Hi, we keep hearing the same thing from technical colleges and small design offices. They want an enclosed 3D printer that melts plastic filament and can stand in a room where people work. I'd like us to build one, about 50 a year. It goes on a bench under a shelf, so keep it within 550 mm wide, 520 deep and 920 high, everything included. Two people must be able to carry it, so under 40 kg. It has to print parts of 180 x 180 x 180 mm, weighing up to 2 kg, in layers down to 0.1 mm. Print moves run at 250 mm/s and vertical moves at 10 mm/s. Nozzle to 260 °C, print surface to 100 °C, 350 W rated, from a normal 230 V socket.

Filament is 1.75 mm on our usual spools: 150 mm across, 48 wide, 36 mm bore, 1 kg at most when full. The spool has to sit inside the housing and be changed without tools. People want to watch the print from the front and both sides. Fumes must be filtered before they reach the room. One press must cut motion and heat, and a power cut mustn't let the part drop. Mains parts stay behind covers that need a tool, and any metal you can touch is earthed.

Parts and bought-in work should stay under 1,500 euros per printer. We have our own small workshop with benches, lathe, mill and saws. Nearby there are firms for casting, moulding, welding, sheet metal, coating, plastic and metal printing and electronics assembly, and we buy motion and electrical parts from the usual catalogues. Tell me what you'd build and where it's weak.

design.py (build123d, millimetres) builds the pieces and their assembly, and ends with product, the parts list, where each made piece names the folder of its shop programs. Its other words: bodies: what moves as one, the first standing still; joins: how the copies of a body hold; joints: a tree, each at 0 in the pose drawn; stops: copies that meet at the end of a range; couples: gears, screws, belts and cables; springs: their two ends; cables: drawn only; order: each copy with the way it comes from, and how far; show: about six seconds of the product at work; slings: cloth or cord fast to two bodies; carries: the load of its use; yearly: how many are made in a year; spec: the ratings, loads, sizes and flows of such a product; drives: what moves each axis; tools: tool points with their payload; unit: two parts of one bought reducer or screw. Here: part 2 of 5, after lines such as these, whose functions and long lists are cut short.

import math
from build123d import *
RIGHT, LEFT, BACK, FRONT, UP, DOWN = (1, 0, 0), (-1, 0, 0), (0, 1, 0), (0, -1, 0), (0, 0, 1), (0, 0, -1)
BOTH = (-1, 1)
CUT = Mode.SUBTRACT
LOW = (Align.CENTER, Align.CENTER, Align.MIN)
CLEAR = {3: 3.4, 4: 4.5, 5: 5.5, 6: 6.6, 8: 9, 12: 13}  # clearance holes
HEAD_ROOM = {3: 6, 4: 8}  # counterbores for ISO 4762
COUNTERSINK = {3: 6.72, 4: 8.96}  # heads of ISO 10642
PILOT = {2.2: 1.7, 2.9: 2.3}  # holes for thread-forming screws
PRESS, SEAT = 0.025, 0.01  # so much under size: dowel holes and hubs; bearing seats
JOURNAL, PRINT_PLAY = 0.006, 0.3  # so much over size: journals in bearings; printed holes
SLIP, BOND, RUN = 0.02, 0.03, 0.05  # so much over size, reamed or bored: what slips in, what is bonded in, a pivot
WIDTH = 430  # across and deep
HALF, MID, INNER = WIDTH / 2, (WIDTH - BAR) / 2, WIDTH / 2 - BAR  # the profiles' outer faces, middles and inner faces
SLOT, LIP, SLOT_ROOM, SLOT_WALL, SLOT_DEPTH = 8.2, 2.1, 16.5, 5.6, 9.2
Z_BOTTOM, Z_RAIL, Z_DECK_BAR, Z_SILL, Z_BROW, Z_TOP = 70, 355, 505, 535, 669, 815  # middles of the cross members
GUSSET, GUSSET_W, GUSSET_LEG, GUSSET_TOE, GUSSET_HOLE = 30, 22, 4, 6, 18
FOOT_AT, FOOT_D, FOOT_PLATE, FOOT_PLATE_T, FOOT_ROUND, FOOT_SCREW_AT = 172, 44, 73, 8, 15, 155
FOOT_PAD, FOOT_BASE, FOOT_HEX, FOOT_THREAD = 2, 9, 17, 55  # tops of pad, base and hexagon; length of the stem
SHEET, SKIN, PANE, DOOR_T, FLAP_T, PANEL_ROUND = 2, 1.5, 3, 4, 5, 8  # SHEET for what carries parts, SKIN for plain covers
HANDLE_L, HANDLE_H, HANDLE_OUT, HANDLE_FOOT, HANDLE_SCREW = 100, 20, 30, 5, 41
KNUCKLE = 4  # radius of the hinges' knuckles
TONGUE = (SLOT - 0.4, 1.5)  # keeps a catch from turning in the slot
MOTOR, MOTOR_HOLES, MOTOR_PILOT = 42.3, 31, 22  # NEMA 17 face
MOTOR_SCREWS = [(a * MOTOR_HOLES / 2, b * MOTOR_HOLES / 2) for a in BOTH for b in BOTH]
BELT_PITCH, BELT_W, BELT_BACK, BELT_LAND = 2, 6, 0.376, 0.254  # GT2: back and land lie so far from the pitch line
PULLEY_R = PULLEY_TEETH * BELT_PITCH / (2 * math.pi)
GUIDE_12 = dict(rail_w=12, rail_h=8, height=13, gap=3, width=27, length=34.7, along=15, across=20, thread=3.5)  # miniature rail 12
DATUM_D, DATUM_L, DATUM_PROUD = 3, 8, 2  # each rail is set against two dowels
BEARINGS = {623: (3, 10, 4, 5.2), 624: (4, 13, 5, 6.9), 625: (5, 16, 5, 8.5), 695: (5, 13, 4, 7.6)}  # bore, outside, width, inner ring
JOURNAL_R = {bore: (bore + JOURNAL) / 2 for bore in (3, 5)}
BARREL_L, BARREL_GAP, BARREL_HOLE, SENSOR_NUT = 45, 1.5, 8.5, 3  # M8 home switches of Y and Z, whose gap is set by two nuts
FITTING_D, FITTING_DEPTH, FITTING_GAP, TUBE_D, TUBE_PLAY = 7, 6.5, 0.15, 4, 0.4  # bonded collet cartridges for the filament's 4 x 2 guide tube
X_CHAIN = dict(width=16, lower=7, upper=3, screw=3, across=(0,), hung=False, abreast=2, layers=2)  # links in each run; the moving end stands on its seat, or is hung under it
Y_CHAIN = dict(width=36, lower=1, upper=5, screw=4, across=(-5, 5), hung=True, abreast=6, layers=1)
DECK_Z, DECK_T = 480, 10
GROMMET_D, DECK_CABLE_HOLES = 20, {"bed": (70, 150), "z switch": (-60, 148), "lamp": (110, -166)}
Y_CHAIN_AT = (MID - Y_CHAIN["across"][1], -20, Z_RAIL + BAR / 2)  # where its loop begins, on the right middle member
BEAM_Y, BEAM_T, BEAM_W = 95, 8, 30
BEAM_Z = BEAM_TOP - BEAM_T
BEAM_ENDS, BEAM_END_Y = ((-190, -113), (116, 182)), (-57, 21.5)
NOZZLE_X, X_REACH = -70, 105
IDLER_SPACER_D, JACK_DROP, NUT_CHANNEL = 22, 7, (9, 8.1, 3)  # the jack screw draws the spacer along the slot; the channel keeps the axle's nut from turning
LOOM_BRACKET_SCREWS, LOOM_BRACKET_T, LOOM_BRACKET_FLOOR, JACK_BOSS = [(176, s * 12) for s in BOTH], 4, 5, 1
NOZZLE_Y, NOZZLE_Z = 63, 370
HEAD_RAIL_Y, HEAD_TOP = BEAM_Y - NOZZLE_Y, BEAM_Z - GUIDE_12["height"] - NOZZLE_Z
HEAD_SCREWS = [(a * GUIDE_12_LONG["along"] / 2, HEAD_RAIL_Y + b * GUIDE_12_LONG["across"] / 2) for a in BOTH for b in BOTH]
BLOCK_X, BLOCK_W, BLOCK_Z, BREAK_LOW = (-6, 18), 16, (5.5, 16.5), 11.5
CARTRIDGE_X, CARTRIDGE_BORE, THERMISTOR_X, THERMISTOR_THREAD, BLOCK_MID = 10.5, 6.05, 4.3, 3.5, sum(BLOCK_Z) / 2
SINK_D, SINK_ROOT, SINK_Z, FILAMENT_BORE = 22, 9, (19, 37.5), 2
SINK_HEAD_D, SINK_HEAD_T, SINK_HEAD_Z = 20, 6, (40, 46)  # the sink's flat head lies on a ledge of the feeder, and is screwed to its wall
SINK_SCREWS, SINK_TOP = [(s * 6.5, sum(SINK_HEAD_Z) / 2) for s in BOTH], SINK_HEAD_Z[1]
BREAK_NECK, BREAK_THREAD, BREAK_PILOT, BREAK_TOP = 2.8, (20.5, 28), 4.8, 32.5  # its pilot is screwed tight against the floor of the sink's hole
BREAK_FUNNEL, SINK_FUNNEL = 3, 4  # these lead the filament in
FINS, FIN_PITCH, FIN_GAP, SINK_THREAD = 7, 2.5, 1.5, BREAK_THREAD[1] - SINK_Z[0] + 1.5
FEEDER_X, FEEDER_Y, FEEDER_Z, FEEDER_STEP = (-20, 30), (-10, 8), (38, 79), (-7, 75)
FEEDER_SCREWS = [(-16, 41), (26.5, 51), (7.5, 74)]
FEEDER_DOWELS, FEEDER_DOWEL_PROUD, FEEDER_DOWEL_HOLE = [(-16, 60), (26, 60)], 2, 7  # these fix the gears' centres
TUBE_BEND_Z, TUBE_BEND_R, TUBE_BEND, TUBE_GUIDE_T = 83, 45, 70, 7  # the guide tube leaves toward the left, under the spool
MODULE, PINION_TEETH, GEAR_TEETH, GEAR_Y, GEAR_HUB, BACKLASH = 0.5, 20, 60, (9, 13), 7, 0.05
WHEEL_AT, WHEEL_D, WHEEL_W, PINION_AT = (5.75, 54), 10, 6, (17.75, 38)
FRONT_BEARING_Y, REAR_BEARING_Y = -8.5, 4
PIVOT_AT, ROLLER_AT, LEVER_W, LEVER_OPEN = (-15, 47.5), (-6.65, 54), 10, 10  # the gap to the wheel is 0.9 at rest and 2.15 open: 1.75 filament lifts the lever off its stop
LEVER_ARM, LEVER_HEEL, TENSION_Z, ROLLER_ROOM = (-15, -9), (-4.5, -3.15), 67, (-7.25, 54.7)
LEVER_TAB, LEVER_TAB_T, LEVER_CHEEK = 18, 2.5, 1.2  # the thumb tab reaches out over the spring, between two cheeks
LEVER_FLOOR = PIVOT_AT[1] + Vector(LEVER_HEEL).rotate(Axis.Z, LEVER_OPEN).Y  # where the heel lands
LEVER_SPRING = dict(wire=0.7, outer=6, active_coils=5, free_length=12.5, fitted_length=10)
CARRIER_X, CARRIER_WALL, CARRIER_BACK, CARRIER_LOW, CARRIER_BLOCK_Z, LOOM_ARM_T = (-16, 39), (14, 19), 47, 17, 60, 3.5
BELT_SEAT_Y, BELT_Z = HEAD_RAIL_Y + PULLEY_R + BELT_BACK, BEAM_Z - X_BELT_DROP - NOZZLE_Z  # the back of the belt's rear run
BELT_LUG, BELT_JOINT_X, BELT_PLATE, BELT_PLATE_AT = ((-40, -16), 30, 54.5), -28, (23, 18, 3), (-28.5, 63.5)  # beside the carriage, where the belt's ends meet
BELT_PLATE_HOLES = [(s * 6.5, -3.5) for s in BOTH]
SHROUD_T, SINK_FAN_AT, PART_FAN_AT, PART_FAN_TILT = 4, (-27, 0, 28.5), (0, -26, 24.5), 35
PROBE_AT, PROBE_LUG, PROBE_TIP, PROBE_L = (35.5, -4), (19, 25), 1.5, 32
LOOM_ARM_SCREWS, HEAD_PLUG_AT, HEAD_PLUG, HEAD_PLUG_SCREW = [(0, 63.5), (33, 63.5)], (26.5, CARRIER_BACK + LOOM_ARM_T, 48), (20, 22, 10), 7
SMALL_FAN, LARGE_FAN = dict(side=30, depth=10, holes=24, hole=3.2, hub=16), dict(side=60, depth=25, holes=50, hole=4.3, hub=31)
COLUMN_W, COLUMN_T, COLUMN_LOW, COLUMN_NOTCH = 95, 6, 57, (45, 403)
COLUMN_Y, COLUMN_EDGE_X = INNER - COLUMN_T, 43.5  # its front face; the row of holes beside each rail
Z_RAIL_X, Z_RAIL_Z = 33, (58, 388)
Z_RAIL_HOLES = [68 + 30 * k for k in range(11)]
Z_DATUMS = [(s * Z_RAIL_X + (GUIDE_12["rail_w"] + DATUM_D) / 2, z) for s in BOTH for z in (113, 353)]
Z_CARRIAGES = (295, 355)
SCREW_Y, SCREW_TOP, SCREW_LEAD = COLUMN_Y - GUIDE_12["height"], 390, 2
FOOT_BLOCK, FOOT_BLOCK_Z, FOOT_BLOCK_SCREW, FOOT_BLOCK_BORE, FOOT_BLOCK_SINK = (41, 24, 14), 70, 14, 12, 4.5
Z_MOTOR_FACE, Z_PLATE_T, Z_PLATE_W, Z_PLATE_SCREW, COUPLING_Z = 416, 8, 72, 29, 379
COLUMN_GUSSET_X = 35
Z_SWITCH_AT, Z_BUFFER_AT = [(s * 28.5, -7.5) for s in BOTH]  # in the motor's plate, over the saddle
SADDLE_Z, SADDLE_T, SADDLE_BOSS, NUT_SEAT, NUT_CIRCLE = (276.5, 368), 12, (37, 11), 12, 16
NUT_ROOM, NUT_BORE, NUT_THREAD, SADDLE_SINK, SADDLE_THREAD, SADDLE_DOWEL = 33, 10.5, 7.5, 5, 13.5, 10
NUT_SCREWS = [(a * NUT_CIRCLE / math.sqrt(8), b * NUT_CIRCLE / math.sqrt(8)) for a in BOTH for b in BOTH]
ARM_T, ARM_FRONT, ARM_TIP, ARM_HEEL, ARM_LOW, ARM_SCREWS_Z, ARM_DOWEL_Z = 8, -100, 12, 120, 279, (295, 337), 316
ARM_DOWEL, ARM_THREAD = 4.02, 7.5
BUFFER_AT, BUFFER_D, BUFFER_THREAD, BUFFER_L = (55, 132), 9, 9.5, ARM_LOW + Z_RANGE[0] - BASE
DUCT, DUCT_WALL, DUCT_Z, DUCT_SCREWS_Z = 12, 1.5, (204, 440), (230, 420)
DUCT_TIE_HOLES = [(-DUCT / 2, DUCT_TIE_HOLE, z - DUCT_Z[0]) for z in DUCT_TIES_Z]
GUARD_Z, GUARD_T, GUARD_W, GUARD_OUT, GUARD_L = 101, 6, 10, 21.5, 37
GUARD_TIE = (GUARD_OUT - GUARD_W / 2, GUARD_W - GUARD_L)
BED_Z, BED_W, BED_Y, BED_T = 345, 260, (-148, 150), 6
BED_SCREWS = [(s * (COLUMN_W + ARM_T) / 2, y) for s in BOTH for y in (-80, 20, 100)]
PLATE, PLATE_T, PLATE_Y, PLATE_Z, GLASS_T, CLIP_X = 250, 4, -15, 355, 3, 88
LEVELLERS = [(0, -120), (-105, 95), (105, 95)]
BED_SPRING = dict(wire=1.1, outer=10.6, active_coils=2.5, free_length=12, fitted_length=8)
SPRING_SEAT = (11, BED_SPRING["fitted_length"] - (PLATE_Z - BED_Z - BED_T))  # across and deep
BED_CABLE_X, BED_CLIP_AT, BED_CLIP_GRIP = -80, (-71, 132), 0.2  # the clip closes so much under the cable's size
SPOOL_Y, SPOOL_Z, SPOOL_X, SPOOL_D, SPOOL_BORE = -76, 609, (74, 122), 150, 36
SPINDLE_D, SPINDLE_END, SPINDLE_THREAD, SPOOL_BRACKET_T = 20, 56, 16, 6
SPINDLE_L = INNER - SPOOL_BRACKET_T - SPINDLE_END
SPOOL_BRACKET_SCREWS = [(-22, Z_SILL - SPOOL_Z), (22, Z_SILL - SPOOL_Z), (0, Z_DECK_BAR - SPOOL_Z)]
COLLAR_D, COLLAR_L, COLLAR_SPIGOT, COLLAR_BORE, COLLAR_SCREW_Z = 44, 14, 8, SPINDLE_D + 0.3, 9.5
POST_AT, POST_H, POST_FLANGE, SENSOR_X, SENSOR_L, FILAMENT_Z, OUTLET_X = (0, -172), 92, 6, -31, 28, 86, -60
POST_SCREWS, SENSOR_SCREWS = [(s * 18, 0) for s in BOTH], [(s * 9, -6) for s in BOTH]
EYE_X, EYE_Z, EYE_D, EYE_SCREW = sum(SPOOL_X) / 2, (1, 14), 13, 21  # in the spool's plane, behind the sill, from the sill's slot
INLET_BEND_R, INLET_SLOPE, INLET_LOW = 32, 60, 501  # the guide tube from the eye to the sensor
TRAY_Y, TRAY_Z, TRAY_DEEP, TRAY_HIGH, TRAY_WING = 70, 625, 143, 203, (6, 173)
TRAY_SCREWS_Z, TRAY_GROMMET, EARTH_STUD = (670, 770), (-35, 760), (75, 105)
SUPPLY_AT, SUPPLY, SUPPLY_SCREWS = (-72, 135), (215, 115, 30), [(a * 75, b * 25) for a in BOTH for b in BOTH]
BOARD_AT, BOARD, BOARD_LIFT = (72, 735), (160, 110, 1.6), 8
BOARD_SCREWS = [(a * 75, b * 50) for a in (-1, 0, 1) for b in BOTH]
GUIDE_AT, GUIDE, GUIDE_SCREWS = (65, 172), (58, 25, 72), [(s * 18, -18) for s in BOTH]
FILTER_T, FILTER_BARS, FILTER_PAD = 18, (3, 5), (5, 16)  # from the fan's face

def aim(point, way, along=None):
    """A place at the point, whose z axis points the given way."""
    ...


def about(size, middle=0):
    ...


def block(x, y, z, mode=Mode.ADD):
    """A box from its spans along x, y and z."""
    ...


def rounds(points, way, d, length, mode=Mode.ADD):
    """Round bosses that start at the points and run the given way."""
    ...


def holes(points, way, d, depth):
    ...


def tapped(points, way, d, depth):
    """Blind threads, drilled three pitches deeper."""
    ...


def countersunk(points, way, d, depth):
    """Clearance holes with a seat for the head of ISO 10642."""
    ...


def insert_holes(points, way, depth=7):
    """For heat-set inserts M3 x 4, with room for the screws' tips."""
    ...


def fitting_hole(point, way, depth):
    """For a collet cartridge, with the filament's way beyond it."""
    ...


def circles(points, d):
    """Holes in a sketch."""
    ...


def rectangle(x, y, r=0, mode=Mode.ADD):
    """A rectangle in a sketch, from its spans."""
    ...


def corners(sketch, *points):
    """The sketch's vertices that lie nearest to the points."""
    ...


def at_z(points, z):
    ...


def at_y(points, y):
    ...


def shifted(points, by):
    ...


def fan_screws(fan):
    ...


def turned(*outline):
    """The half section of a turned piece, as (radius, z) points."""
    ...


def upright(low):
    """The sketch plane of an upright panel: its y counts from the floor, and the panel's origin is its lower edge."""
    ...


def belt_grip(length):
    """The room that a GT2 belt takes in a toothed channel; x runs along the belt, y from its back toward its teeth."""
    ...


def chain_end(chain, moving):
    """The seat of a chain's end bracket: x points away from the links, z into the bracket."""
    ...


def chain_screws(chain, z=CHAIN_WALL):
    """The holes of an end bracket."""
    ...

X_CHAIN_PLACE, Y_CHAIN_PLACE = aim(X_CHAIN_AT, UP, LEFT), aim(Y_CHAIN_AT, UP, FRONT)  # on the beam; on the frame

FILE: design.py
Y_CHAIN_SEAT = Pos(0, -BEAM_Y, -BEAM_Z) * Y_CHAIN_PLACE * chain_end(Y_CHAIN, True)
Y_CHAIN_SCREWS = [tuple((Y_CHAIN_SEAT * Pos(p)).position) for p in chain_screws(Y_CHAIN, -LOOM_BRACKET_FLOOR)[:2]]
JACK_SEAT = (BEAM_ENDS[1][1] + LOOM_BRACKET_T + JACK_BOSS, 0, -JACK_DROP)


def make_loom_bracket():
    """Under the beam's right end: the Y chain hangs from it, and the jack screw bears on it."""
    wall, side, low = (BEAM_ENDS[1][1], BEAM_ENDS[1][1] + LOOM_BRACKET_T), LOOM_BRACKET_SCREWS[1][1] + 4, Y_CHAIN_SEAT.position.Z
    out = Y_CHAIN_AT[0] + 11
    with BuildPart() as bracket:
        for x, y in LOOM_BRACKET_SCREWS:
            block((x - 4, wall[1]), about(8, y), (-LOOM_BRACKET_T, 0))
        block(wall, (-side, side), (low, 0))
        block((wall[0], out), (-side, -4), (low, low + LOOM_BRACKET_FLOOR))
        with BuildSketch(Plane.XZ.offset(side)):  # rib
            Polygon((wall[1], low), (out, low), (out, low + LOOM_BRACKET_FLOOR), (wall[1], 0), align=None)
        extrude(amount=-2.5)
        rounds([JACK_SEAT], LEFT, 7, JACK_BOSS)
        holes([JACK_SEAT], LEFT, CLEAR[3], JACK_BOSS + LOOM_BRACKET_T)
        holes(at_z(LOOM_BRACKET_SCREWS, 0), DOWN, CLEAR[3], LOOM_BRACKET_T)
        holes(Y_CHAIN_SCREWS, DOWN, CLEAR[4], LOOM_BRACKET_FLOOR)
    return bracket.part


# ================================================================ head
def make_heater_block():
    with BuildPart() as part:
        block(BLOCK_X, about(BLOCK_W), BLOCK_Z)
        holes([(0, 0, 0)], UP, 6, BLOCK_Z[1])  # M6 for nozzle and heat break
        holes([(CARTRIDGE_X, -BLOCK_W / 2, BLOCK_MID)], BACK, CARTRIDGE_BORE, BLOCK_W)  # reamed for a 6 x 20 cartridge heater
        holes([(BLOCK_X[1], 0, BLOCK_MID)], LEFT, 3, BLOCK_X[1] - CARTRIDGE_X)  # M3 set screw
        tapped([(THERMISTOR_X, BLOCK_W / 2, BLOCK_MID)], FRONT, 3, THERMISTOR_THREAD)
    return part.part


def funnel(top, d):
    """A 90 degree lead-in to the filament's bore."""
    with Locations(aim((0, 0, top), DOWN)):
        Cone(d / 2, FILAMENT_BORE / 2, (d - FILAMENT_BORE) / 2, align=LOW, mode=CUT)


def make_heat_break():
    """M6 on both sides of a thin neck, and a pilot."""
    low, high = BREAK_THREAD
    with BuildPart() as part:
        revolve(turned((FILAMENT_BORE / 2, BREAK_LOW), (2.5, BREAK_LOW), (3, BREAK_LOW + 0.5), (3, BLOCK_Z[1]), (BREAK_NECK / 2, BLOCK_Z[1]), (BREAK_NECK / 2, low),
                       (3, low), (3, high), (BREAK_PILOT / 2, high), (BREAK_PILOT / 2, BREAK_TOP), (FILAMENT_BORE / 2, BREAK_TOP)), Axis.Z)
        funnel(BREAK_TOP, BREAK_FUNNEL)
    return part.part


FIN_GAPS = [SINK_Z[0] + FIN_PITCH - FIN_GAP + k * FIN_PITCH for k in range(FINS)]


def make_heat_sink():
    with BuildPart() as sink:
        with BuildSketch(Plane.XZ):
            rectangle((0, SINK_D / 2), SINK_Z)
            rectangle((0, SINK_ROOT / 2), (SINK_Z[1], SINK_HEAD_Z[0]))
            rectangle((0, SINK_HEAD_D / 2), SINK_HEAD_Z)
            for z in FIN_GAPS:
                rectangle((SINK_ROOT / 2, SINK_D), (z, z + FIN_GAP), mode=CUT)
        revolve(axis=Axis.Z)
        for s in BOTH:
            block(about(SINK_D), (s * SINK_HEAD_T / 2, s * SINK_D), SINK_HEAD_Z, CUT)
        holes(at_y(SINK_SCREWS, -SINK_HEAD_T / 2), BACK, CLEAR[3], SINK_HEAD_T)
        tapped([(0, 0, SINK_Z[0])], UP, 6, SINK_THREAD)
        holes([(0, 0, SINK_Z[0])], UP, FILAMENT_BORE, SINK_TOP)  # reamed, like the heat break's
        funnel(SINK_TOP, SINK_FUNNEL)
    return sink.part


def feeder_outline():
    """Feeder and gear case, seen from the front; the left shoulder passes under the home switch."""
    with BuildSketch(Plane.XZ) as outline:
        rectangle(FEEDER_X, FEEDER_Z)
        rectangle((FEEDER_X[0], FEEDER_STEP[0]), (FEEDER_STEP[1], FEEDER_Z[1]), mode=CUT)
        chamfer(corners(outline, (FEEDER_X[1], FEEDER_Z[1])), 14)
        fillet(outline.vertices(), 1.5)
    return outline.sketch


def make_feeder():
    depth, pocket, room = FEEDER_Y[1] - FEEDER_Y[0], SINK_HEAD_D / 2 + 1, LEVER_W / 2 + 0.25
    with BuildPart() as feeder:
        extrude(feeder_outline().moved(Pos(0, FEEDER_Y[0], 0)), depth, dir=BACK)
        with BuildSketch(Plane.XZ):  # room for the lever
            rectangle((FEEDER_X[0], -pocket), (LEVER_FLOOR, FEEDER_Z[1]))
            rectangle((FEEDER_X[0], LEVER_ARM[1]), (SINK_TOP + 1, FEEDER_Z[1]))
            rectangle((FEEDER_X[0], -2.2), (SINK_TOP + 1, 61))
        extrude(amount=room, both=True, mode=CUT)
        holes(at_y([ROLLER_ROOM], -3), BACK, 15.8, 6)
        block((-pocket, pocket), (FEEDER_Y[0], SINK_HEAD_T / 2), (SINK_HEAD_Z[0], SINK_TOP + 0.2), CUT)  # the sink slides in from the front
        block((-pocket, -2.2), (-room, SINK_HEAD_T / 2), (SINK_TOP, SINK_TOP + 3), CUT)
        with BuildSketch(Plane.XY.offset(FEEDER_Z[0])):  # its neck's way through the ledge
            Circle((SINK_ROOT + PRINT_PLAY) / 2)
            rectangle(about(SINK_ROOT + PRINT_PLAY), (FEEDER_Y[0], 0))
        extrude(amount=SINK_HEAD_Z[0] - FEEDER_Z[0], mode=CUT)
        insert_holes(at_y(SINK_SCREWS, SINK_HEAD_T / 2), BACK)
        insert_holes([(LEVER_ARM[1], 0, TENSION_Z)], RIGHT)
        fitting_hole((0, 0, FEEDER_Z[1]), DOWN, FEEDER_Z[1] - SINK_TOP)
        holes(at_y([WHEEL_AT], FEEDER_Y[1]), FRONT, BEARINGS[695][1] + BOND, FEEDER_Y[1] - REAR_BEARING_Y)  # bored; the 695 bearing is bonded in here
        holes(at_y([WHEEL_AT], FEEDER_Y[1]), FRONT, WHEEL_D + 1, FEEDER_Y[1] - FRONT_BEARING_Y - BEARINGS[623][2])
        holes(at_y([WHEEL_AT], FEEDER_Y[1]), FRONT, BEARINGS[623][1] + BOND, FEEDER_Y[1] - FRONT_BEARING_Y)  # and the 623 here
        holes(at_y([WHEEL_AT, PINION_AT], FEEDER_Y[1]), FRONT, 7, depth)
        holes(at_y([PIVOT_AT], FEEDER_Y[1]), FRONT, 3 + SLIP, depth)  # reamed; shroud and carrier shut the pivot pin in
        holes(at_y(FEEDER_DOWELS, FEEDER_Y[1]), FRONT, DATUM_D + SLIP, depth)  # reamed
        holes(at_y(FEEDER_SCREWS, FEEDER_Y[1]), FRONT, CLEAR[3], depth)
    return feeder.part


def make_tube_guide():
    """On the feeder's top: bends the guide tube to the left, so that it passes under the spool."""
    front, rib, sleeve_from = FEEDER_Y[0] - TUBE_GUIDE_T, (FEEDER_Y[0] + 0.5, -4.5), 20
    bend, seat = Axis((-TUBE_BEND_R, 0, TUBE_BEND_Z), FRONT), (-3.5, FEEDER_SCREWS[2][0] + 4.5)
    with BuildPart() as guide:
        block(seat, (front, FEEDER_Y[0]), (FEEDER_SCREWS[2][1] - 5, FEEDER_Z[1]))
        block(seat, (front, rib[1]), (FEEDER_Z[1], TUBE_BEND_Z + 2))
        with BuildSketch(Plane.XY.offset(TUBE_BEND_Z)):
            rectangle(about(7), rib)
        revolve(axis=bend, revolution_arc=TUBE_BEND)
        with BuildSketch(Plane(Pos(bend.position) * Rot(0, -sleeve_from, 0) * Pos(TUBE_BEND_R, 0, 0))):
            Circle(3.5)
            rectangle(about(7), (rib[1], 0))
            Circle((TUBE_D + TUBE_PLAY) / 2, mode=CUT)
        revolve(axis=bend, revolution_arc=TUBE_BEND - sleeve_from)
        holes(at_y(FEEDER_SCREWS[2:], front), BACK, CLEAR[3], TUBE_GUIDE_T)
    return guide.part


def make_feeder_lever():
    """The origin is its pivot."""
    roller = (ROLLER_AT[0] - PIVOT_AT[0], ROLLER_AT[1] - PIVOT_AT[1])
    back, front, top = LEVER_ARM[0] - PIVOT_AT[0], LEVER_ARM[1] - PIVOT_AT[0], FEEDER_STEP[1] - PIVOT_AT[1]
    with BuildPart() as lever:
        with BuildSketch(Plane.XZ):
            Polygon(LEVER_HEEL, (2.5, LEVER_HEEL[1]), (3.6, 0), (roller[0] + 2.5, roller[1] - 3), (roller[0] + 2.5, roller[1] + 3), (front, roller[1] + 6), (front, top - 3), (back + 2, top),
                    (back - LEVER_TAB, top), (back - LEVER_TAB, top - LEVER_TAB_T), (back, top - 10), (back, 16), (-3, 12), (LEVER_HEEL[0], 0), align=None)  # heel, roller's cheek, arm and thumb tab
            with Locations(roller):
                Circle(4)
            circles([(0, 0)], 3 + RUN)  # reamed
        extrude(amount=LEVER_W / 2, both=True)
        block((back - LEVER_TAB, back), about(LEVER_W - 2 * LEVER_CHEEK), (16, top - LEVER_TAB_T), CUT)  # room for the spring
        holes(at_y([roller], -2.9), BACK, 13.8, 5.8)
        for s in BOTH:  # bosses that bear on the roller's inner ring
            rounds(at_y([roller], s * 2.55), (0, s, 0), 6.4, 1)
        holes(at_y([roller], -LEVER_W / 2), BACK, 4 + PRINT_PLAY, LEVER_W)  # the pin is tight in the roller's inner ring, which the bosses keep in place
        with BuildSketch(Plane.YZ.offset(back)):  # swings round the spring's screw
            with Locations((0, TENSION_Z - PIVOT_AT[1] - 0.2)):
                SlotCenterToCenter(1.4, 3.8, rotation=90)
        extrude(amount=front - back, mode=CUT)
    return lever.part


WHEEL_OUTLINE = [(0, FRONT_BEARING_Y), (1.2, FRONT_BEARING_Y), (JOURNAL_R[3], FRONT_BEARING_Y + 0.3), (JOURNAL_R[3], FRONT_BEARING_Y + 4), (2.4, FRONT_BEARING_Y + 4), (2.4, -WHEEL_W / 2),
                 (WHEEL_D / 2, -WHEEL_W / 2), (WHEEL_D / 2, WHEEL_W / 2), (3.5, WHEEL_W / 2), (3.5, REAR_BEARING_Y), (JOURNAL_R[5], REAR_BEARING_Y), (JOURNAL_R[5], GEAR_Y[1] - 0.3),
                 (2.2, GEAR_Y[1]), (0, GEAR_Y[1])]


def make_feed_wheel():
    """Wheel and shaft in one: journal for the 623, knurled wheel, journal for the 695 and the gear."""
    with BuildPart() as wheel:
        revolve(turned(*WHEEL_OUTLINE), Axis.Z)
    return wheel.part


def gear_outline(teeth):
    """Involute spur teeth of 20 degrees; a gap lies on the x axis."""
    pitch_r = MODULE * teeth / 2
    base_r, tip_r, root_r = pitch_r * math.cos(math.radians(20)), pitch_r + MODULE, pitch_r - 1.25 * MODULE

    def flank(r, side):
        roll = [math.tan(a) - a for a in (math.acos(min(base_r / r, 1)), math.radians(20))]
        angle = side * (math.pi / 2 / teeth + BACKLASH / 2 / pitch_r + roll[0] - roll[1])
        return r * math.cos(angle), r * math.sin(angle)

    start_r = max(base_r, root_r)
    with BuildSketch() as gap:
        with BuildLine():
            for side in BOTH:
                ThreePointArc(flank(start_r, side), flank(pitch_r, side), flank(tip_r + 0.1, side))
                if start_r > root_r:
                    Line(flank(root_r, side), flank(start_r, side))
            for r in (root_r, tip_r + 0.1):
                Line(flank(r, -1), flank(r, 1))
        make_face()
    with BuildSketch() as outline:
        Circle(tip_r)
        with PolarLocations(0, teeth):
            add(gap.sketch, mode=CUT)
    return outline.sketch


def make_pinion():
    with BuildPart() as pinion:
        extrude(gear_outline(PINION_TEETH), GEAR_Y[1] - GEAR_Y[0])
        Hole((5 - PRESS) / 2)  # pressed on the motor's 5 mm shaft
    return pinion.part


def make_feed_gear():
    with BuildPart() as gear:
        extrude(gear_outline(GEAR_TEETH), GEAR_Y[1] - GEAR_Y[0])
        rounds([(0, 0, 0)], DOWN, GEAR_HUB, GEAR_Y[0] - FEEDER_Y[1])  # hub, against the bearing's inner ring
        Hole((5 - PRESS) / 2)  # pressed on the wheel's 5 mm shaft
    return gear.part


FEED_MOTOR_SCREWS = shifted(MOTOR_SCREWS, PINION_AT)
BELT_PLATE_SCREWS = shifted(BELT_PLATE_HOLES, BELT_PLATE_AT)


def make_head_carrier():
    belt = about(BELT_W + 0.6, BELT_Z)
    with BuildPart() as carrier:
        extrude(feeder_outline().moved(Pos(0, FEEDER_Y[1], 0)), 9, dir=BACK)  # gear case
        block((FEEDER_X[0], CARRIER_X[1]), CARRIER_WALL, (CARRIER_LOW, HEAD_TOP))
        block(CARRIER_X, (CARRIER_WALL[0], CARRIER_BACK), (CARRIER_BLOCK_Z, HEAD_TOP))
        block((CARRIER_X[0], -5), (CARRIER_WALL[1], 30), (45, CARRIER_BLOCK_Z))  # rib beside the motor
        block((BELT_LUG[0][0], -14), (BELT_LUG[1], BELT_SEAT_Y), (BELT_LUG[2], HEAD_TOP))
        case = CARRIER_WALL[0] - FEEDER_Y[1]
        holes(at_y([WHEEL_AT], FEEDER_Y[1]), BACK, MODULE * GEAR_TEETH + 2.5, case)
        rounds(at_y([WHEEL_AT], CARRIER_WALL[0]), FRONT, 4, CARRIER_WALL[0] - GEAR_Y[1] - 0.4)  # keeps the feed wheel in its bearings
        holes(at_y([PINION_AT], FEEDER_Y[1]), BACK, MOTOR_PILOT + SLIP, CARRIER_WALL[1] - FEEDER_Y[1])  # NEMA 17 face, bored
        holes(at_y(FEEDER_DOWELS, FEEDER_Y[1]), BACK, DATUM_D - PRESS, FEEDER_DOWEL_HOLE)  # reamed
        holes(at_y(FEED_MOTOR_SCREWS, CARRIER_WALL[1]), FRONT, CLEAR[3], 3)
        holes(at_y(FEED_MOTOR_SCREWS, CARRIER_WALL[1] - 3), FRONT, 6.2, 8)
        holes(at_y(FEEDER_SCREWS[:2], FEEDER_Y[1]), BACK, PILOT[2.9], CARRIER_WALL[1] - FEEDER_Y[1])
        holes(at_y(FEEDER_SCREWS[2:], FEEDER_Y[1]), BACK, PILOT[2.9], 7.8)
        holes(at_z(HEAD_SCREWS, CARRIER_BLOCK_Z), UP, CLEAR[3], HEAD_TOP)
        holes(at_z(HEAD_SCREWS, CARRIER_BLOCK_Z + 2), DOWN, 6.2, 20)
        holes(at_y(LOOM_ARM_SCREWS, CARRIER_BACK), FRONT, PILOT[2.9], 7)
        insert_holes(at_y(BELT_PLATE_SCREWS, BELT_SEAT_Y), FRONT)
        for s in BOTH:  # the belt is threaded through these
            block(CARRIER_X, about(2.6, HEAD_RAIL_Y + s * (PULLEY_R - 0.4)), (belt[0], HEAD_TOP), CUT)
        grip = aim((BELT_JOINT_X, BELT_SEAT_Y, belt[1]), DOWN, RIGHT)  # both its ends are laid in here from behind
        extrude(grip * belt_grip(BELT_LUG[0][1] - BELT_LUG[0][0] + 2), belt[1] - belt[0], dir=DOWN, mode=CUT)
    return carrier.part


def make_belt_plate():
    """Presses the X belt's ends into the carrier's teeth."""
    with BuildPart() as plate:
        with BuildSketch():
            RectangleRounded(*BELT_PLATE[:2], 2)
            circles(BELT_PLATE_HOLES, CLEAR[3])
        extrude(amount=BELT_PLATE[2])
    return plate.part


PART_FAN_WAY = (0, -math.cos(math.radians(PART_FAN_TILT)), math.sin(math.radians(PART_FAN_TILT)))
PART_FAN, SINK_FAN = aim(PART_FAN_AT, PART_FAN_WAY, RIGHT), aim(SINK_FAN_AT, LEFT, FRONT)

def make_fan_shroud():
    front, side = FEEDER_Y[0] - SHROUD_T, SMALL_FAN["side"]
    low, high = [(PART_FAN * Pos(0, s * side / 2, 0)).position for s in BOTH]
    throat, seat_end = SINK_D / 2 + 0.5, FEEDER_X[0] - PRINT_PLAY
    with BuildPart() as shroud:
        block((SINK_FAN_AT[0], FEEDER_X[1]), (front, FEEDER_Y[0]), (SINK_Z[0], 56))  # plate on the feeder's front
        block((SINK_FAN_AT[0], seat_end), about(side), about(side, SINK_FAN_AT[2]))  # seat of the heat sink's fan
        block((SINK_FAN_AT[0], -throat), (front, throat + 2), (SINK_Z[0] - 1.5, FEEDER_Z[0] - PRINT_PLAY))  # its duct leads all the air between the fins, and none to the heater block
        block((seat_end, FEEDER_X[1]), (-throat, throat), (SINK_Z[0], FEEDER_Z[0]), CUT)
        with BuildSketch(Plane(SINK_FAN)):
            Circle(13)
        with BuildSketch(Plane(SINK_FAN).offset(SINK_FAN_AT[0] - seat_end)):
            RectangleRounded(2 * throat - 1, SINK_Z[1] - SINK_Z[0] - 0.5, 5)
        loft(mode=CUT)
        block((FEEDER_X[1] - 3, PROBE_AT[0] + 7), (front, PROBE_AT[1] + 7), PROBE_LUG)
        with BuildSketch(Plane.YZ):  # duct of the part fan
            Polygon((low.Y, low.Z), (-19, 2.5), (front + 1, 2.5), (front + 1, high.Z), (high.Y, high.Z), align=None)
        extrude(amount=side / 2, both=True)
        with BuildSketch(Plane(PART_FAN)):
            Circle(13)
        with BuildSketch(Plane(aim((0, front - 3.5, 8), PART_FAN_WAY, RIGHT))):
            Ellipse(10, 2.5)
        loft(mode=CUT)
        with BuildSketch(Plane.YZ):  # its mouth, aimed under the nozzle
            Polygon((front - 7, 8), (front - 4, 5), (front + 1, 3.7), (front + 1, 6.5), (front - 3, 11), align=None)
        extrude(amount=10.5, both=True, mode=CUT)
        for seat in (PART_FAN, SINK_FAN):
            with Locations(seat):
                holes(at_z(fan_screws(SMALL_FAN)[1:3], 0), DOWN, PILOT[2.9], 6.7)
        holes([(*PROBE_AT, PROBE_LUG[0])], UP, 8 + PRINT_PLAY, PROBE_LUG[1] - PROBE_LUG[0])
        holes(at_y(FEEDER_SCREWS[:2], front), BACK, 3.2, SHROUD_T)
    return shroud.part


X_CHAIN_SEAT = Pos(-NOZZLE_X, HEAD_RAIL_Y, BEAM_Z - NOZZLE_Z) * X_CHAIN_PLACE * chain_end(X_CHAIN, True)
HEAD_PLUG_PLACE = aim(HEAD_PLUG_AT, BACK, RIGHT)


def make_loom_arm():
    """Behind the carrier: takes the X chain's end and the head's plug."""
    left, right, (start, middle, top) = LOOM_ARM_SCREWS[0][0] - 4, LOOM_ARM_SCREWS[1][0] + 4, X_CHAIN_SEAT.position
    plug = about(HEAD_PLUG[1], HEAD_PLUG_AT[2])
    with BuildPart() as arm:
        block((left, right), (CARRIER_BACK, HEAD_PLUG_AT[1]), (CARRIER_BLOCK_Z - 1, HEAD_TOP - 3))
        block(about(HEAD_PLUG[0], HEAD_PLUG_AT[0]), (CARRIER_BACK, HEAD_PLUG_AT[1]), plug)
        block(about(8, HEAD_PLUG_AT[0]), (CARRIER_BACK - 4, CARRIER_BACK), plug)
        block((start + 2, left + 14), about(X_CHAIN["width"], middle), (top - 8, top))
        block((left, left + 14), (CARRIER_BACK, middle), (top - 8, top))
        holes([(X_CHAIN_SEAT * Pos(p)).position for p in chain_screws(X_CHAIN, 0)], DOWN, PILOT[2.9], 8)
        with Locations(HEAD_PLUG_PLACE):
            holes([(0, s * HEAD_PLUG_SCREW, 0) for s in BOTH], DOWN, PILOT[2.9], 8)
        holes(at_y(LOOM_ARM_SCREWS, CARRIER_BACK), BACK, 3.2, LOOM_ARM_T)
    return arm.part


def spring_tube(spring):
    with BuildPart() as tube:
        Cylinder(spring["outer"] / 2, spring["fitted_length"], align=LOW)
        Hole(spring["outer"] / 2 - spring["wire"])
    return tube.part


def make_lever_spring():
    return spring_tube(LEVER_SPRING)


# ================================================================ column, Z axis and bed
Z_RAIL_SCREWS = [(s * Z_RAIL_X, z) for s in BOTH for z in Z_RAIL_HOLES]
FOOT_BLOCK_SCREWS = [(s * FOOT_BLOCK_SCREW, FOOT_BLOCK_Z + FOOT_BLOCK[2] / 2) for s in BOTH]
Z_PLATE_SCREWS = [(s * Z_PLATE_SCREW, Z_MOTOR_FACE - Z_PLATE_T / 2) for s in BOTH]
COLUMN_SCREWS = [(s * COLUMN_EDGE_X, Z_BOTTOM) for s in BOTH]
SADDLE_SCREWS = [(s * Z_RAIL_X + a * GUIDE_12["across"] / 2, z + b * GUIDE_12["along"] / 2) for s in BOTH for z in Z_CARRIAGES for a in BOTH for b in BOTH]
COLUMN_THREADS = {3: Z_RAIL_SCREWS, 4: FOOT_BLOCK_SCREWS, 6: [(s * COLUMN_GUSSET_X, DECK_Z - GUSSET_HOLE) for s in BOTH]}
COLUMN_EDGE_THREADS, COLUMN_EDGE_THREAD = [(COLUMN_W / 2, z - COLUMN_LOW, COLUMN_T / 2) for z in (*DUCT_SCREWS_Z, GUARD_Z + GUARD_T / 2)], 5.5


def make_column():
    """Its front face is at z = COLUMN_T."""
    with BuildPart() as column:
        with BuildSketch(upright(COLUMN_LOW)):
            rectangle(about(COLUMN_W), (COLUMN_LOW, DECK_Z))
            rectangle(about(COLUMN_NOTCH[0]), (COLUMN_NOTCH[1], DECK_Z + 10), 3, CUT)  # room for the motor
            circles(COLUMN_SCREWS + Z_PLATE_SCREWS, CLEAR[4])
            circles(Z_DATUMS, DATUM_D - PRESS)  # reamed
            for d, points in COLUMN_THREADS.items():
                circles(points, d)
        extrude(amount=COLUMN_T)
        tapped(COLUMN_EDGE_THREADS, LEFT, 3, COLUMN_EDGE_THREAD)
    return column.part


FOOT_BLOCK_Y = (COLUMN_Y - SCREW_Y - FOOT_BLOCK[1], COLUMN_Y - SCREW_Y)
FOOT_BLOCK_HOLES = [(s * FOOT_BLOCK_SCREW, FOOT_BLOCK_Y[0], FOOT_BLOCK[2] / 2) for s in BOTH]


def make_foot_block():
    """The origin is under the lead screw."""
    with BuildPart() as part:
        block(about(FOOT_BLOCK[0]), FOOT_BLOCK_Y, (0, FOOT_BLOCK[2]))
        holes([(0, 0, FOOT_BLOCK[2])], DOWN, BEARINGS[625][1] + BOND, BEARINGS[625][2])  # a 625 bearing is bonded in with retaining compound
        holes([(0, 0, 0)], UP, FOOT_BLOCK_BORE, FOOT_BLOCK[2])
        chamfer(part.edges().filter_by(GeomType.CIRCLE).group_by(Axis.Z)[-1], 0.3)
        holes(FOOT_BLOCK_HOLES, BACK, CLEAR[4], FOOT_BLOCK[1])
        holes(FOOT_BLOCK_HOLES, BACK, HEAD_ROOM[4], FOOT_BLOCK_SINK)
    return part.part


Z_PLATE_THREADS, Z_PLATE_THREAD = [(s * Z_PLATE_SCREW, COLUMN_Y - SCREW_Y, Z_PLATE_T / 2) for s in BOTH], 11.5


def make_z_motor_plate():
    with BuildPart() as plate:
        with BuildSketch() as plan:
            rectangle(about(Z_PLATE_W), (-MOTOR / 2, COLUMN_Y - SCREW_Y))
            chamfer(corners(plan, *[(s * Z_PLATE_W / 2, -MOTOR / 2) for s in BOTH]), 10)
            rectangle(about(MOTOR), about(MOTOR), 2)
            circles([(0, 0)], MOTOR_PILOT + 0.2)  # NEMA 17 face
            circles(MOTOR_SCREWS, CLEAR[3])
            circles([Z_SWITCH_AT], BARREL_HOLE)
            circles([Z_BUFFER_AT], CLEAR[4])
        extrude(amount=Z_PLATE_T)
        tapped(Z_PLATE_THREADS, FRONT, 4, Z_PLATE_THREAD)
    return plate.part


SADDLE_H = SADDLE_Z[1] - SADDLE_Z[0]
SADDLE_HOLES = [(x, -SADDLE_T, z - SADDLE_Z[0]) for x, z in SADDLE_SCREWS]


def saddle_side(side, heights):
    """Places on the saddle's left (-1) or right (1) side, where an arm sits."""
    return [(side * COLUMN_W / 2, -SADDLE_T / 2, z - SADDLE_Z[0]) for z in heights]


def saddle_outline():
    with BuildSketch() as outline:
        rectangle(about(COLUMN_W), (0, SADDLE_H))
        rectangle(about(NUT_ROOM), (-NUT_SEAT, NUT_SEAT), 5.3, CUT)  # room for the nut's flange
    return outline.sketch


def make_saddle():
    """The origin is on the lead screw, at the lower edge."""
    with BuildPart() as saddle:
        extrude(Plane.XZ * saddle_outline(), SADDLE_T, both=True)
        with BuildSketch():
            rectangle(about(COLUMN_W), (-SADDLE_T, 0))
            rectangle(about(SADDLE_BOSS[0]), (0, SADDLE_BOSS[1]))
        extrude(amount=SADDLE_H, mode=Mode.INTERSECT)
        holes([(0, 0, NUT_SEAT)], UP, NUT_BORE, SADDLE_H)  # Tr8 nut: barrel 10.2, four holes on a 16 circle
        tapped(at_z(NUT_SCREWS, NUT_SEAT), UP, 3, NUT_THREAD)
        holes(SADDLE_HOLES, BACK, CLEAR[3], SADDLE_T)
        holes(SADDLE_HOLES, BACK, HEAD_ROOM[3], SADDLE_SINK)
        for s in BOTH:
            tapped(saddle_side(s, ARM_SCREWS_Z), (-s, 0, 0), 5, SADDLE_THREAD)
            holes(saddle_side(s, [ARM_DOWEL_Z]), (-s, 0, 0), 4 - PRESS, SADDLE_DOWEL)  # reamed for a dowel
    return saddle.part


ARM_HOLES, ARM_DOWEL_AT = [(-SADDLE_T / 2, z - BED_Z) for z in ARM_SCREWS_Z], (-SADDLE_T / 2, ARM_DOWEL_Z - BED_Z)
ARM_THREADS = [(y - SCREW_Y, 0, ARM_T / 2) for _, y in BED_SCREWS[:3]]


def make_bed_arm():
    """Lies flat: x runs from the saddle's face toward the back, y up from the carrier's underside."""
    tip, heel, low = ARM_FRONT - SCREW_Y, ARM_HEEL - SCREW_Y, ARM_LOW - BED_Z
    with BuildPart() as arm:
        with BuildSketch():
            Polygon((0, 0), (tip, 0), (tip, -ARM_TIP), (heel, low), (0, low), align=None)
            with BuildSketch(mode=CUT) as window:
                Polygon((-26, -15), (-150, -15), (-150, -26), (heel, -52), (-26, -52), align=None)
                fillet(window.vertices(), 5)
            circles(ARM_HOLES, CLEAR[5])
            circles([ARM_DOWEL_AT], ARM_DOWEL)  # reamed, slips on the dowel
        extrude(amount=ARM_T)
        tapped(ARM_THREADS, FRONT, 4, ARM_THREAD)
    return arm.part


def make_bed_carrier():
    with BuildPart() as carrier:
        with BuildSketch():
            rectangle(about(BED_W), BED_Y, 2)
            rectangle(about(84), (-105, 100), 12, CUT)  # windows under the heated plate
            for s in BOTH:
                rectangle(about(54, s * 89), (-128, 78), 12, CUT)
            circles(LEVELLERS, CLEAR[4])
            circles([BED_CLIP_AT], 3)  # M3 for the cable's clip
        extrude(amount=BED_T)
        countersunk(at_z(BED_SCREWS, BED_T), DOWN, 4, BED_T)
        holes(at_z(LEVELLERS, BED_T), DOWN, *SPRING_SEAT)
    return carrier.part


def make_heated_plate():
    with BuildPart() as plate:
        with BuildSketch():
            RectangleRounded(PLATE, PLATE, 2)
        extrude(amount=PLATE_T)
        countersunk(at_z(shifted(LEVELLERS, (0, -PLATE_Y)), PLATE_T), DOWN, 4, PLATE_T)
    return plate.part


def make_bed_spring():
    return spring_tube(BED_SPRING)


def make_buffer_post():
    """One hangs over the saddle. One stands under a bed arm on the floor, which gives until the foot block takes over."""
    with BuildPart() as post:
        Cylinder(BUFFER_D / 2, BUFFER_L, align=LOW)
        tapped([(0, 0, 0)], UP, 4, BUFFER_THREAD)
    return post.part


def make_cable_duct():
    """A channel whose back lies on the column's edge."""
    with BuildPart() as duct:
        with BuildSketch():
            rectangle(about(DUCT), (0, DUCT))
            rectangle(about(DUCT - 2 * DUCT_WALL), (DUCT_WALL, DUCT), mode=CUT)
        extrude(amount=DUCT_Z[1] - DUCT_Z[0])
        holes([(0, 0, z - DUCT_Z[0]) for z in DUCT_SCREWS_Z], BACK, CLEAR[3], DUCT_WALL)
        holes(DUCT_TIE_HOLES, RIGHT, CLEAR[3], DUCT_WALL)
    return duct.part


def make_cable_guard():
    """Keeps the loop of the bed's cable off the rails; the origin is on the column's edge."""
    with BuildPart() as guard:
        with BuildSketch() as plan:
            rectangle((0, GUARD_OUT), about(GUARD_W))
            rectangle((GUARD_OUT - GUARD_W, GUARD_OUT), (GUARD_W / 2 - GUARD_L, 0))
            fillet(plan.vertices(), 1)
            circles([GUARD_TIE], CLEAR[4])  # takes a cable tie
        extrude(amount=GUARD_T)
        holes([(0, 0, GUARD_T / 2)], RIGHT, CLEAR[3], GUARD_OUT)
    return guard.part


# ================================================================ spool bay and electrics
def make_spool_bracket():
    """The origin is on the spindle."""
    with BuildPart() as bracket:
        with BuildSketch():
            Circle(18)
            rectangle(about(66), (Z_DECK_BAR - SPOOL_Z - 12, Z_SILL - SPOOL_Z + 12), 5)
            make_hull()
            circles([(0, 0)], CLEAR[8])
            circles(SPOOL_BRACKET_SCREWS, CLEAR[6])
        extrude(amount=SPOOL_BRACKET_T)
    return bracket.part


def make_spindle():
    with BuildPart() as spindle:
        Cylinder(SPINDLE_D / 2, SPINDLE_L, align=LOW)
        tapped([(0, 0, 0)], UP, 8, SPINDLE_THREAD)
    return spindle.part


COLLAR_OUTLINE = [(SPOOL_BORE / 2 - 1.2, -COLLAR_SPIGOT), (SPOOL_BORE / 2 - 0.2, 1 - COLLAR_SPIGOT), (SPOOL_BORE / 2 - 0.2, 0), (COLLAR_D / 2, 0), (COLLAR_D / 2, COLLAR_L - 1), (COLLAR_D / 2 - 1, COLLAR_L)]


def make_spool_collar():
    """Its spigot, toward -z, centres the spool and lets it turn."""
    with BuildPart() as collar:
        revolve(turned((COLLAR_BORE / 2, -COLLAR_SPIGOT), *COLLAR_OUTLINE, (COLLAR_BORE / 2, COLLAR_L)), Axis.Z)
        holes([(0, 0, COLLAR_SCREW_Z)], BACK, 4, COLLAR_D)  # M4 for the thumb screw
    return collar.part


def make_sensor_post():
    with BuildPart() as post:
        with BuildSketch(Plane.XZ) as face:
            rectangle(about(22), (0, POST_H))
            fillet(corners(face, (-11, POST_H), (11, POST_H)), 6)
            rectangle(about(48), (0, POST_FLANGE))
        extrude(amount=8, both=True)
        block(about(6), (-8, -4), (POST_FLANGE, POST_H - 14), CUT)  # leaves two ribs
        block((OUTLET_X, 0), (5, 12), (FILAMENT_Z - 14, FILAMENT_Z + 4))  # arm for the sensor
        block((OUTLET_X, SENSOR_X - SENSOR_L / 2 - 1), (-6, 12), about(12, FILAMENT_Z))  # holds the head's guide tube
        fitting_hole((OUTLET_X, 0, FILAMENT_Z), RIGHT, SENSOR_X - OUTLET_X)
        with BuildSketch(Plane.YZ.offset(SENSOR_X + SENSOR_L / 2)):  # bends the spool's guide tube up to the sensor
            with Locations((0, FILAMENT_Z)):
                Circle((TUBE_D + TUBE_PLAY) / 2)
        revolve(axis=Axis((SENSOR_X + SENSOR_L / 2, 0, FILAMENT_Z - INLET_BEND_R), BACK), revolution_arc=INLET_SLOPE + 20, mode=CUT)
        holes(at_y(shifted(SENSOR_SCREWS, (SENSOR_X, FILAMENT_Z)), 5), BACK, PILOT[2.9], 7)
        holes(at_z(POST_SCREWS, 0), UP, CLEAR[4], POST_FLANGE)
    return post.part


def make_filament_eye():
    """Takes the filament off the spool in the spool's own plane; the origin is on the sill's slot."""
    out = POST_AT[1] + INNER
    with BuildPart() as eye:
        block((-EYE_D / 2, EYE_SCREW + 6), (0, 4), about(16))
        block((-EYE_D / 2, EYE_SCREW - 10), (-TONGUE[1], 0), about(TONGUE[0]))
        block(about(EYE_D), (0, out), EYE_Z)
        rounds([(0, out, EYE_Z[0])], UP, EYE_D, EYE_Z[1] - EYE_Z[0])
        fitting_hole((0, out, EYE_Z[0]), UP, EYE_Z[1])
        fillet(eye.edges().filter_by(GeomType.CIRCLE).group_by(Axis.Z)[-1].sort_by(SortBy.RADIUS)[0], 4.5)  # trumpet mouth
        holes([(EYE_SCREW, 0, 0)], BACK, CLEAR[4], 4)
    return eye.part


TRAY_ORIGIN = (0, -TRAY_Y)
TRAY_WALL_HOLES = {GROMMET_D: shifted([TRAY_GROMMET], (0, -TRAY_Z)), 4.2: shifted(BOARD_SCREWS, (BOARD_AT[0], BOARD_AT[1] - TRAY_Z))}  # grommet, standoffs
TRAY_FLOOR_HOLES = {CLEAR[4]: shifted(shifted(SUPPLY_SCREWS, SUPPLY_AT) + [EARTH_STUD], TRAY_ORIGIN), CLEAR[3]: shifted(shifted(GUIDE_SCREWS, GUIDE_AT), TRAY_ORIGIN)}
TRAY_WING_HOLES = [(MID - TRAY_Y, z - TRAY_Z) for z in TRAY_SCREWS_Z]
TRAY_MOUTH = (about(GUIDE[0] - 3, GUIDE_AT[0]), about(GUIDE[1] - 3, GUIDE_AT[1] - TRAY_Y))
TRAY_FLAT = INNER - 2 * SHEET - 1  # half the width of wall and floor


def make_tray():
    """A wall with a floor and two wings folded back from it; hood top and service panel close it."""
    with BuildPart() as tray:
        with BuildSketch(Plane.YZ) as side:
            Polygon((0, 0), (TRAY_DEEP, 0), (TRAY_DEEP, SHEET), (SHEET, SHEET), (SHEET, TRAY_HIGH), (0, TRAY_HIGH), align=None)
            fillet(corners(side, (0, 0)), 2 * SHEET)
            fillet(corners(side, (SHEET, SHEET)), SHEET)
        extrude(amount=TRAY_FLAT, both=True)
        with BuildSketch(Plane.XY.offset(TRAY_WING[0])):
            rectangle(about(2 * INNER), (0, 2 * TRAY_DEEP), 2 * SHEET)
            rectangle(about(2 * (INNER - SHEET)), (SHEET, 2 * TRAY_DEEP), SHEET, CUT)
            rectangle(about(WIDTH), (TRAY_DEEP, 2 * TRAY_DEEP), mode=CUT)
        extrude(amount=TRAY_WING[1] - TRAY_WING[0])
        for d, points in TRAY_WALL_HOLES.items():
            holes(at_y(points, 0), BACK, d, SHEET)
        for d, points in TRAY_FLOOR_HOLES.items():
            holes(at_z(points, 0), UP, d, SHEET)
        holes([(-INNER, y, z) for y, z in TRAY_WING_HOLES], RIGHT, CLEAR[6], 2 * INNER)
        with BuildSketch():
            rectangle(*TRAY_MOUTH, 3)
        extrude(amount=SHEET, mode=CUT)
    return tray.part


def make_cable_guide():
    """Hangs under the tray; its collar lines the tray's opening."""
    with BuildPart() as guide:
        with BuildSketch():
            RectangleRounded(*GUIDE[:2], 3)
        extrude(amount=-GUIDE[2])
        with BuildSketch():
            for x, y in GUIDE_SCREWS:
                rectangle(about(9, x), (y - 4, -GUIDE[1] / 2 + 2), 2)
        extrude(amount=-10)
        with BuildSketch():
            RectangleRounded(GUIDE[0] - 3.6, GUIDE[1] - 3.6, 3)
        extrude(amount=SHEET + 1)
        with BuildSketch(Plane.XY.offset(SHEET + 1)):
            RectangleRounded(GUIDE[0] - 6, GUIDE[1] - 6, 2)
        extrude(amount=-GUIDE[2] - SHEET - 1, mode=CUT)
        holes(at_z(GUIDE_SCREWS, 0), DOWN, PILOT[2.9], 10)
    return guide.part


def make_filter_box():
    """The air presses the pad on bars that keep it off the fan; a lip holds it when the fan stands."""
    with BuildPart() as box:
        with BuildSketch():
            RectangleRounded(LARGE_FAN["side"], LARGE_FAN["side"], 4)
            circles(fan_screws(LARGE_FAN), CLEAR[4])
            Circle(26, mode=CUT)
        extrude(amount=FILTER_T)
        holes([(0, 0, 0)], UP, 56, FILTER_PAD[1])
        with BuildSketch(Plane.XY.offset(FILTER_BARS[0])):
            with GridLocations(9, 0, 6, 1):
                Rectangle(1.6, LARGE_FAN["side"] - 2)
            Circle(29, mode=Mode.INTERSECT)
        extrude(amount=FILTER_BARS[1] - FILTER_BARS[0])
    return box.part


def make_controller_board():
    with BuildPart() as board:
        with BuildSketch():
            Rectangle(*BOARD[:2])
            circles(BOARD_SCREWS, 3.2)
        extrude(amount=BOARD[2])
    return board.part


# ================================================================ standard parts
HEADS = {"cap": {3: (5.5, 3, 2.5), 4: (7, 4, 3), 5: (8.5, 5, 4), 6: (10, 6, 5)},  # across, high, key
         "button": {3: (5.7, 1.65, 2), 4: (7.6, 2.2, 2.5), 5: (9.5, 2.75, 3), 6: (10.5, 3.3, 4), 8: (14, 4.4, 5)}}
NUTS = {3: (5.5, 2.4), 4: (7, 3.2), 5: (8, 4.7), 6: (10, 3), 12: (18, 10.8)}  # across flats, high; M6 is the thin nut


def key_socket(top, flats, depth):
    with BuildSketch(Plane.XY.offset(top)) as socket:
        RegularPolygon(flats / 2, 6, major_radius=False)
    extrude(socket.sketch, -depth, mode=CUT)


def make_cap_screw(d, length):
    across, high, key = HEADS["cap"][d]
    with BuildPart() as screw:
        revolve(turned((0, -length), (0.4 * d, -length), (d / 2, 0.1 * d - length), (d / 2, 0), (across / 2, 0), (across / 2, 0.9 * high), (0.45 * across, high), (0, high)), Axis.Z)
        key_socket(high, key, 0.55 * high)
    return screw.part


def make_button_screw(d, length, flange=0):
    across, high, key = HEADS["button"][d]
    rim, rim_h = (flange / 2, 1) if flange else (across / 2, 0.15 * high)
    with BuildPart() as screw:
        with BuildSketch(Plane.XZ):
            with BuildLine():
                Polyline((0.6 * key, high), (0, high), (0, -length), (0.42 * d, -length), (d / 2, 0.08 * d - length), (d / 2, 0), (rim, 0), (rim, rim_h), *([(across / 2, rim_h)] if flange else []))
                RadiusArc((across / 2, rim_h), (0.6 * key, high), -0.55 * across)
            make_face()
        revolve(axis=Axis.Z)
        key_socket(high, key, 0.6 * high)
    return screw.part


def make_countersunk_screw(d, length):
    with BuildPart() as screw:
        revolve(turned((0, -length), (0.4 * d, -length), (d / 2, 0.1 * d - length), (d / 2, (d - COUNTERSINK[d]) / 2), (COUNTERSINK[d] / 2, 0), (0, 0)), Axis.Z)
        key_socket(0, HEADS["button"][d][2], 0.4 * d)
    return screw.part


def make_tapping_screw(d, length):
    across, high = {2.2: (4.2, 1.8), 2.9: (5.5, 2.4)}[d]
    with BuildPart() as screw:
        revolve(turned((0, -length), (0.1 * d, -length), (d / 2, 0.8 * d - length), (d / 2, 0), (across / 2, 0), (across / 2, 0.58 * high), (across / 3, high), (0, high)), Axis.Z)
        block(about(d), about(0.6), (high / 2, high), CUT)
        block(about(0.6), about(d), (high / 2, high), CUT)
    return screw.part


def make_set_screw(d, length):
    with BuildPart() as screw:
        revolve(turned((0, -length), (0.38 * d, -length), (d / 2, 0.12 * d - length), (d / 2, 0), (0, 0)), Axis.Z)
        key_socket(0, d / 2, d / 2)
    return screw.part


def make_nut(d, collar=0):
    flats, high = NUTS[d]
    with BuildPart() as nut:
        with BuildSketch():
            RegularPolygon(flats / 2, 6, major_radius=False)
        extrude(amount=high)
        revolve(turned((0, 0), (flats / 2, 0), (0.58 * flats, 0.1 * high), (0.58 * flats, 0.9 * high), (flats / 2, high), (0, high)), Axis.Z, mode=Mode.INTERSECT)
        if collar:
            rounds([(0, 0, high)], UP, 0.9 * flats, collar)  # holds the nylon ring
        Hole(d / 2)
    return nut.part


def make_knurled_nut():
    with BuildPart() as nut:
        revolve(turned((2, 0), (4, 0), (4, 5.2), (8, 5.2), (8, 9.2), (2, 9.2)), Axis.Z)
    return nut.part


def make_thumb_screw():
    with BuildPart() as screw:
        revolve(turned((0, -16), (1.6, -16), (2, -15.6), (2, 0), (4, 0), (4, 6), (7.6, 6), (8, 6.4), (8, 9.1), (7.6, 9.5), (0, 9.5)), Axis.Z)
    return screw.part


def make_weld_stud():
    with BuildPart() as stud:
        revolve(turned((0, 0), (2.75, 0), (2.75, 1), (2, 1), (2, 11.6), (1.6, 12), (0, 12)), Axis.Z)
    return stud.part


def make_ring(bore, outside, low, high):
    """Washer, insert, standoff or ring of a bearing."""
    with BuildPart() as ring:
        revolve(turned((bore / 2, low), (outside / 2, low), (outside / 2, high), (bore / 2, high)), Axis.Z)
    return ring.part


def make_inner_ring(size):
    bore, _, width, shoulder = BEARINGS[size]
    return make_ring(bore, shoulder, 0, width)


def make_outer_ring(size):
    _, outside, width, shoulder = BEARINGS[size]
    inside, shield = shoulder / 2 + 0.05, (outside + shoulder) / 4 + 0.4
    with BuildPart() as ring:
        revolve(turned((inside, 0.3), (shield, 0.3), (shield, 0), (outside / 2, 0), (outside / 2, width), (shield, width), (shield, width - 0.3), (inside, width - 0.3)), Axis.Z)
    return ring.part


def make_pin(d, length):
    with BuildPart() as pin:
        Cylinder(d / 2, length, align=LOW)
        chamfer(pin.edges().filter_by(GeomType.CIRCLE), min(0.1 * d, 0.1 * length))
    return pin.part


def make_hammer_nut(d):
    """For slot 8, drawn turned and tight: the slot runs along x, the lips lie on z = 0."""
    with BuildPart() as nut:
        with BuildSketch(Plane.YZ):
            Polygon((-8, 0), (-8, -2.4), (-6.2, -4.2), (6.2, -4.2), (8, -2.4), (8, 0), align=None)
        extrude(amount=3.9, both=True)
        with BuildSketch() as plan:
            Rectangle(7.8, 16)
            fillet([v for v in plan.vertices() if v.X * v.Y > 0], 3.85)  # two corners are round, so that it turns one way
        extrude(amount=-4.2, mode=Mode.INTERSECT)
        with BuildSketch() as neck:
            Rectangle(7.8, 7.8)
            fillet([v for v in neck.vertices() if v.X * v.Y > 0], 3.85)
        extrude(amount=1.6)
        Hole(d / 2)
        revolve(turned((3.2, -4.2), (3.8, -4.2), (3.8, LIP - SLOT_DEPTH), (3.2, LIP - SLOT_DEPTH)), Axis.Z)  # its spring, pressed on the slot's floor, keeps it where it is put
    return nut.part


# ================================================================ bought fittings
def make_gusset():
    """Its corner is the origin; the legs run along x and z."""
    with BuildPart() as gusset:
        with BuildSketch(Plane.XZ):
            with BuildLine():
                Polyline((GUSSET_TOE, GUSSET), (0, GUSSET), (0, 0), (GUSSET, 0), (GUSSET, GUSSET_TOE))
                RadiusArc((GUSSET, GUSSET_TOE), (GUSSET_TOE, GUSSET), GUSSET)
            make_face()
        extrude(amount=GUSSET_W / 2, both=True)
        block((GUSSET_LEG, GUSSET), about(GUSSET_W - 6), (GUSSET_LEG, GUSSET), CUT)
        holes([(GUSSET_HOLE, 0, 0)], UP, CLEAR[6], GUSSET_LEG)
        holes([(0, 0, GUSSET_HOLE)], RIGHT, CLEAR[6], GUSSET_LEG)
    return gusset.part


def make_foot():
    with BuildPart() as foot:
        revolve(turned((0, FOOT_PAD), (FOOT_D / 2, FOOT_PAD), (FOOT_D / 2, FOOT_BASE - 1), (FOOT_D / 2 - 1, FOOT_BASE), (0, FOOT_BASE)), Axis.Z)
        with BuildSketch(Plane.XY.offset(FOOT_BASE)):
            RegularPolygon(8.5, 6, major_radius=False)
        extrude(amount=FOOT_HEX - FOOT_BASE)
        rounds([(0, 0, FOOT_HEX)], UP, 12, FOOT_THREAD)
    return foot.part


def make_foot_pad():
    with BuildPart() as pad:
        Cylinder(FOOT_D / 2 - 0.3, FOOT_PAD, align=LOW)
        fillet(pad.edges().group_by(Axis.Z)[0], 1)
    return pad.part


def make_carrying_handle():
    with BuildPart() as handle:
        with BuildSketch(Plane.XZ) as bow:
            Polygon((-HANDLE_L / 2, 0), (HANDLE_L / 2, 0), (HANDLE_L / 2 - 7, HANDLE_OUT), (7 - HANDLE_L / 2, HANDLE_OUT), align=None)
            rectangle(about(66), (0, HANDLE_OUT - 9), mode=CUT)
            fillet([v for v in bow.vertices() if v.Y > 1], 4)
        extrude(amount=HANDLE_H / 2, both=True)
        block(about(HANDLE_L), about(HANDLE_H - 5), (HANDLE_OUT - 5, HANDLE_OUT), CUT)
        for s in BOTH:
            block((s * 35, s * HANDLE_L / 2), about(HANDLE_H - 5), (HANDLE_FOOT, HANDLE_OUT), CUT)
        holes([(s * HANDLE_SCREW, 0, 0) for s in BOTH], UP, CLEAR[6], HANDLE_FOOT)
    return handle.part


def make_hinge_leaf(hinge, side):
    """The pin lies along y, and the seat is at z = -KNUCKLE. Side -1 has the pin and the outer knuckles, side 1 the middle one."""
    length, top = hinge["length"], hinge["leaf"] - KNUCKLE
    knuckles = [(-length / 2, -length / 4 - 0.1), (length / 4 + 0.1, length / 2)] if side < 0 else [about(length / 2)]
    with BuildPart() as leaf:
        block((side * (KNUCKLE + 0.1), side * hinge["span"] / 2), about(length), (-KNUCKLE, top))
        fillet(leaf.edges().filter_by(Axis.Z).group_by(Axis.X)[0 if side < 0 else -1], 1.5)
        for start, end in knuckles:
            rounds([(0, start, 0)], BACK, 2 * KNUCKLE, end - start)
            block((0, side * (KNUCKLE + 0.1)), (start, end), (-KNUCKLE, top))
        if side < 0:
            rounds([(0, -length / 2, 0)], BACK, 4, length)
        else:
            holes([(0, -length / 2, 0)], BACK, 4.1, length)
        countersunk([(side * hinge["hole_out"], s * hinge["hole_along"], top) for s in BOTH], DOWN, 4, hinge["leaf"])
    return leaf.part
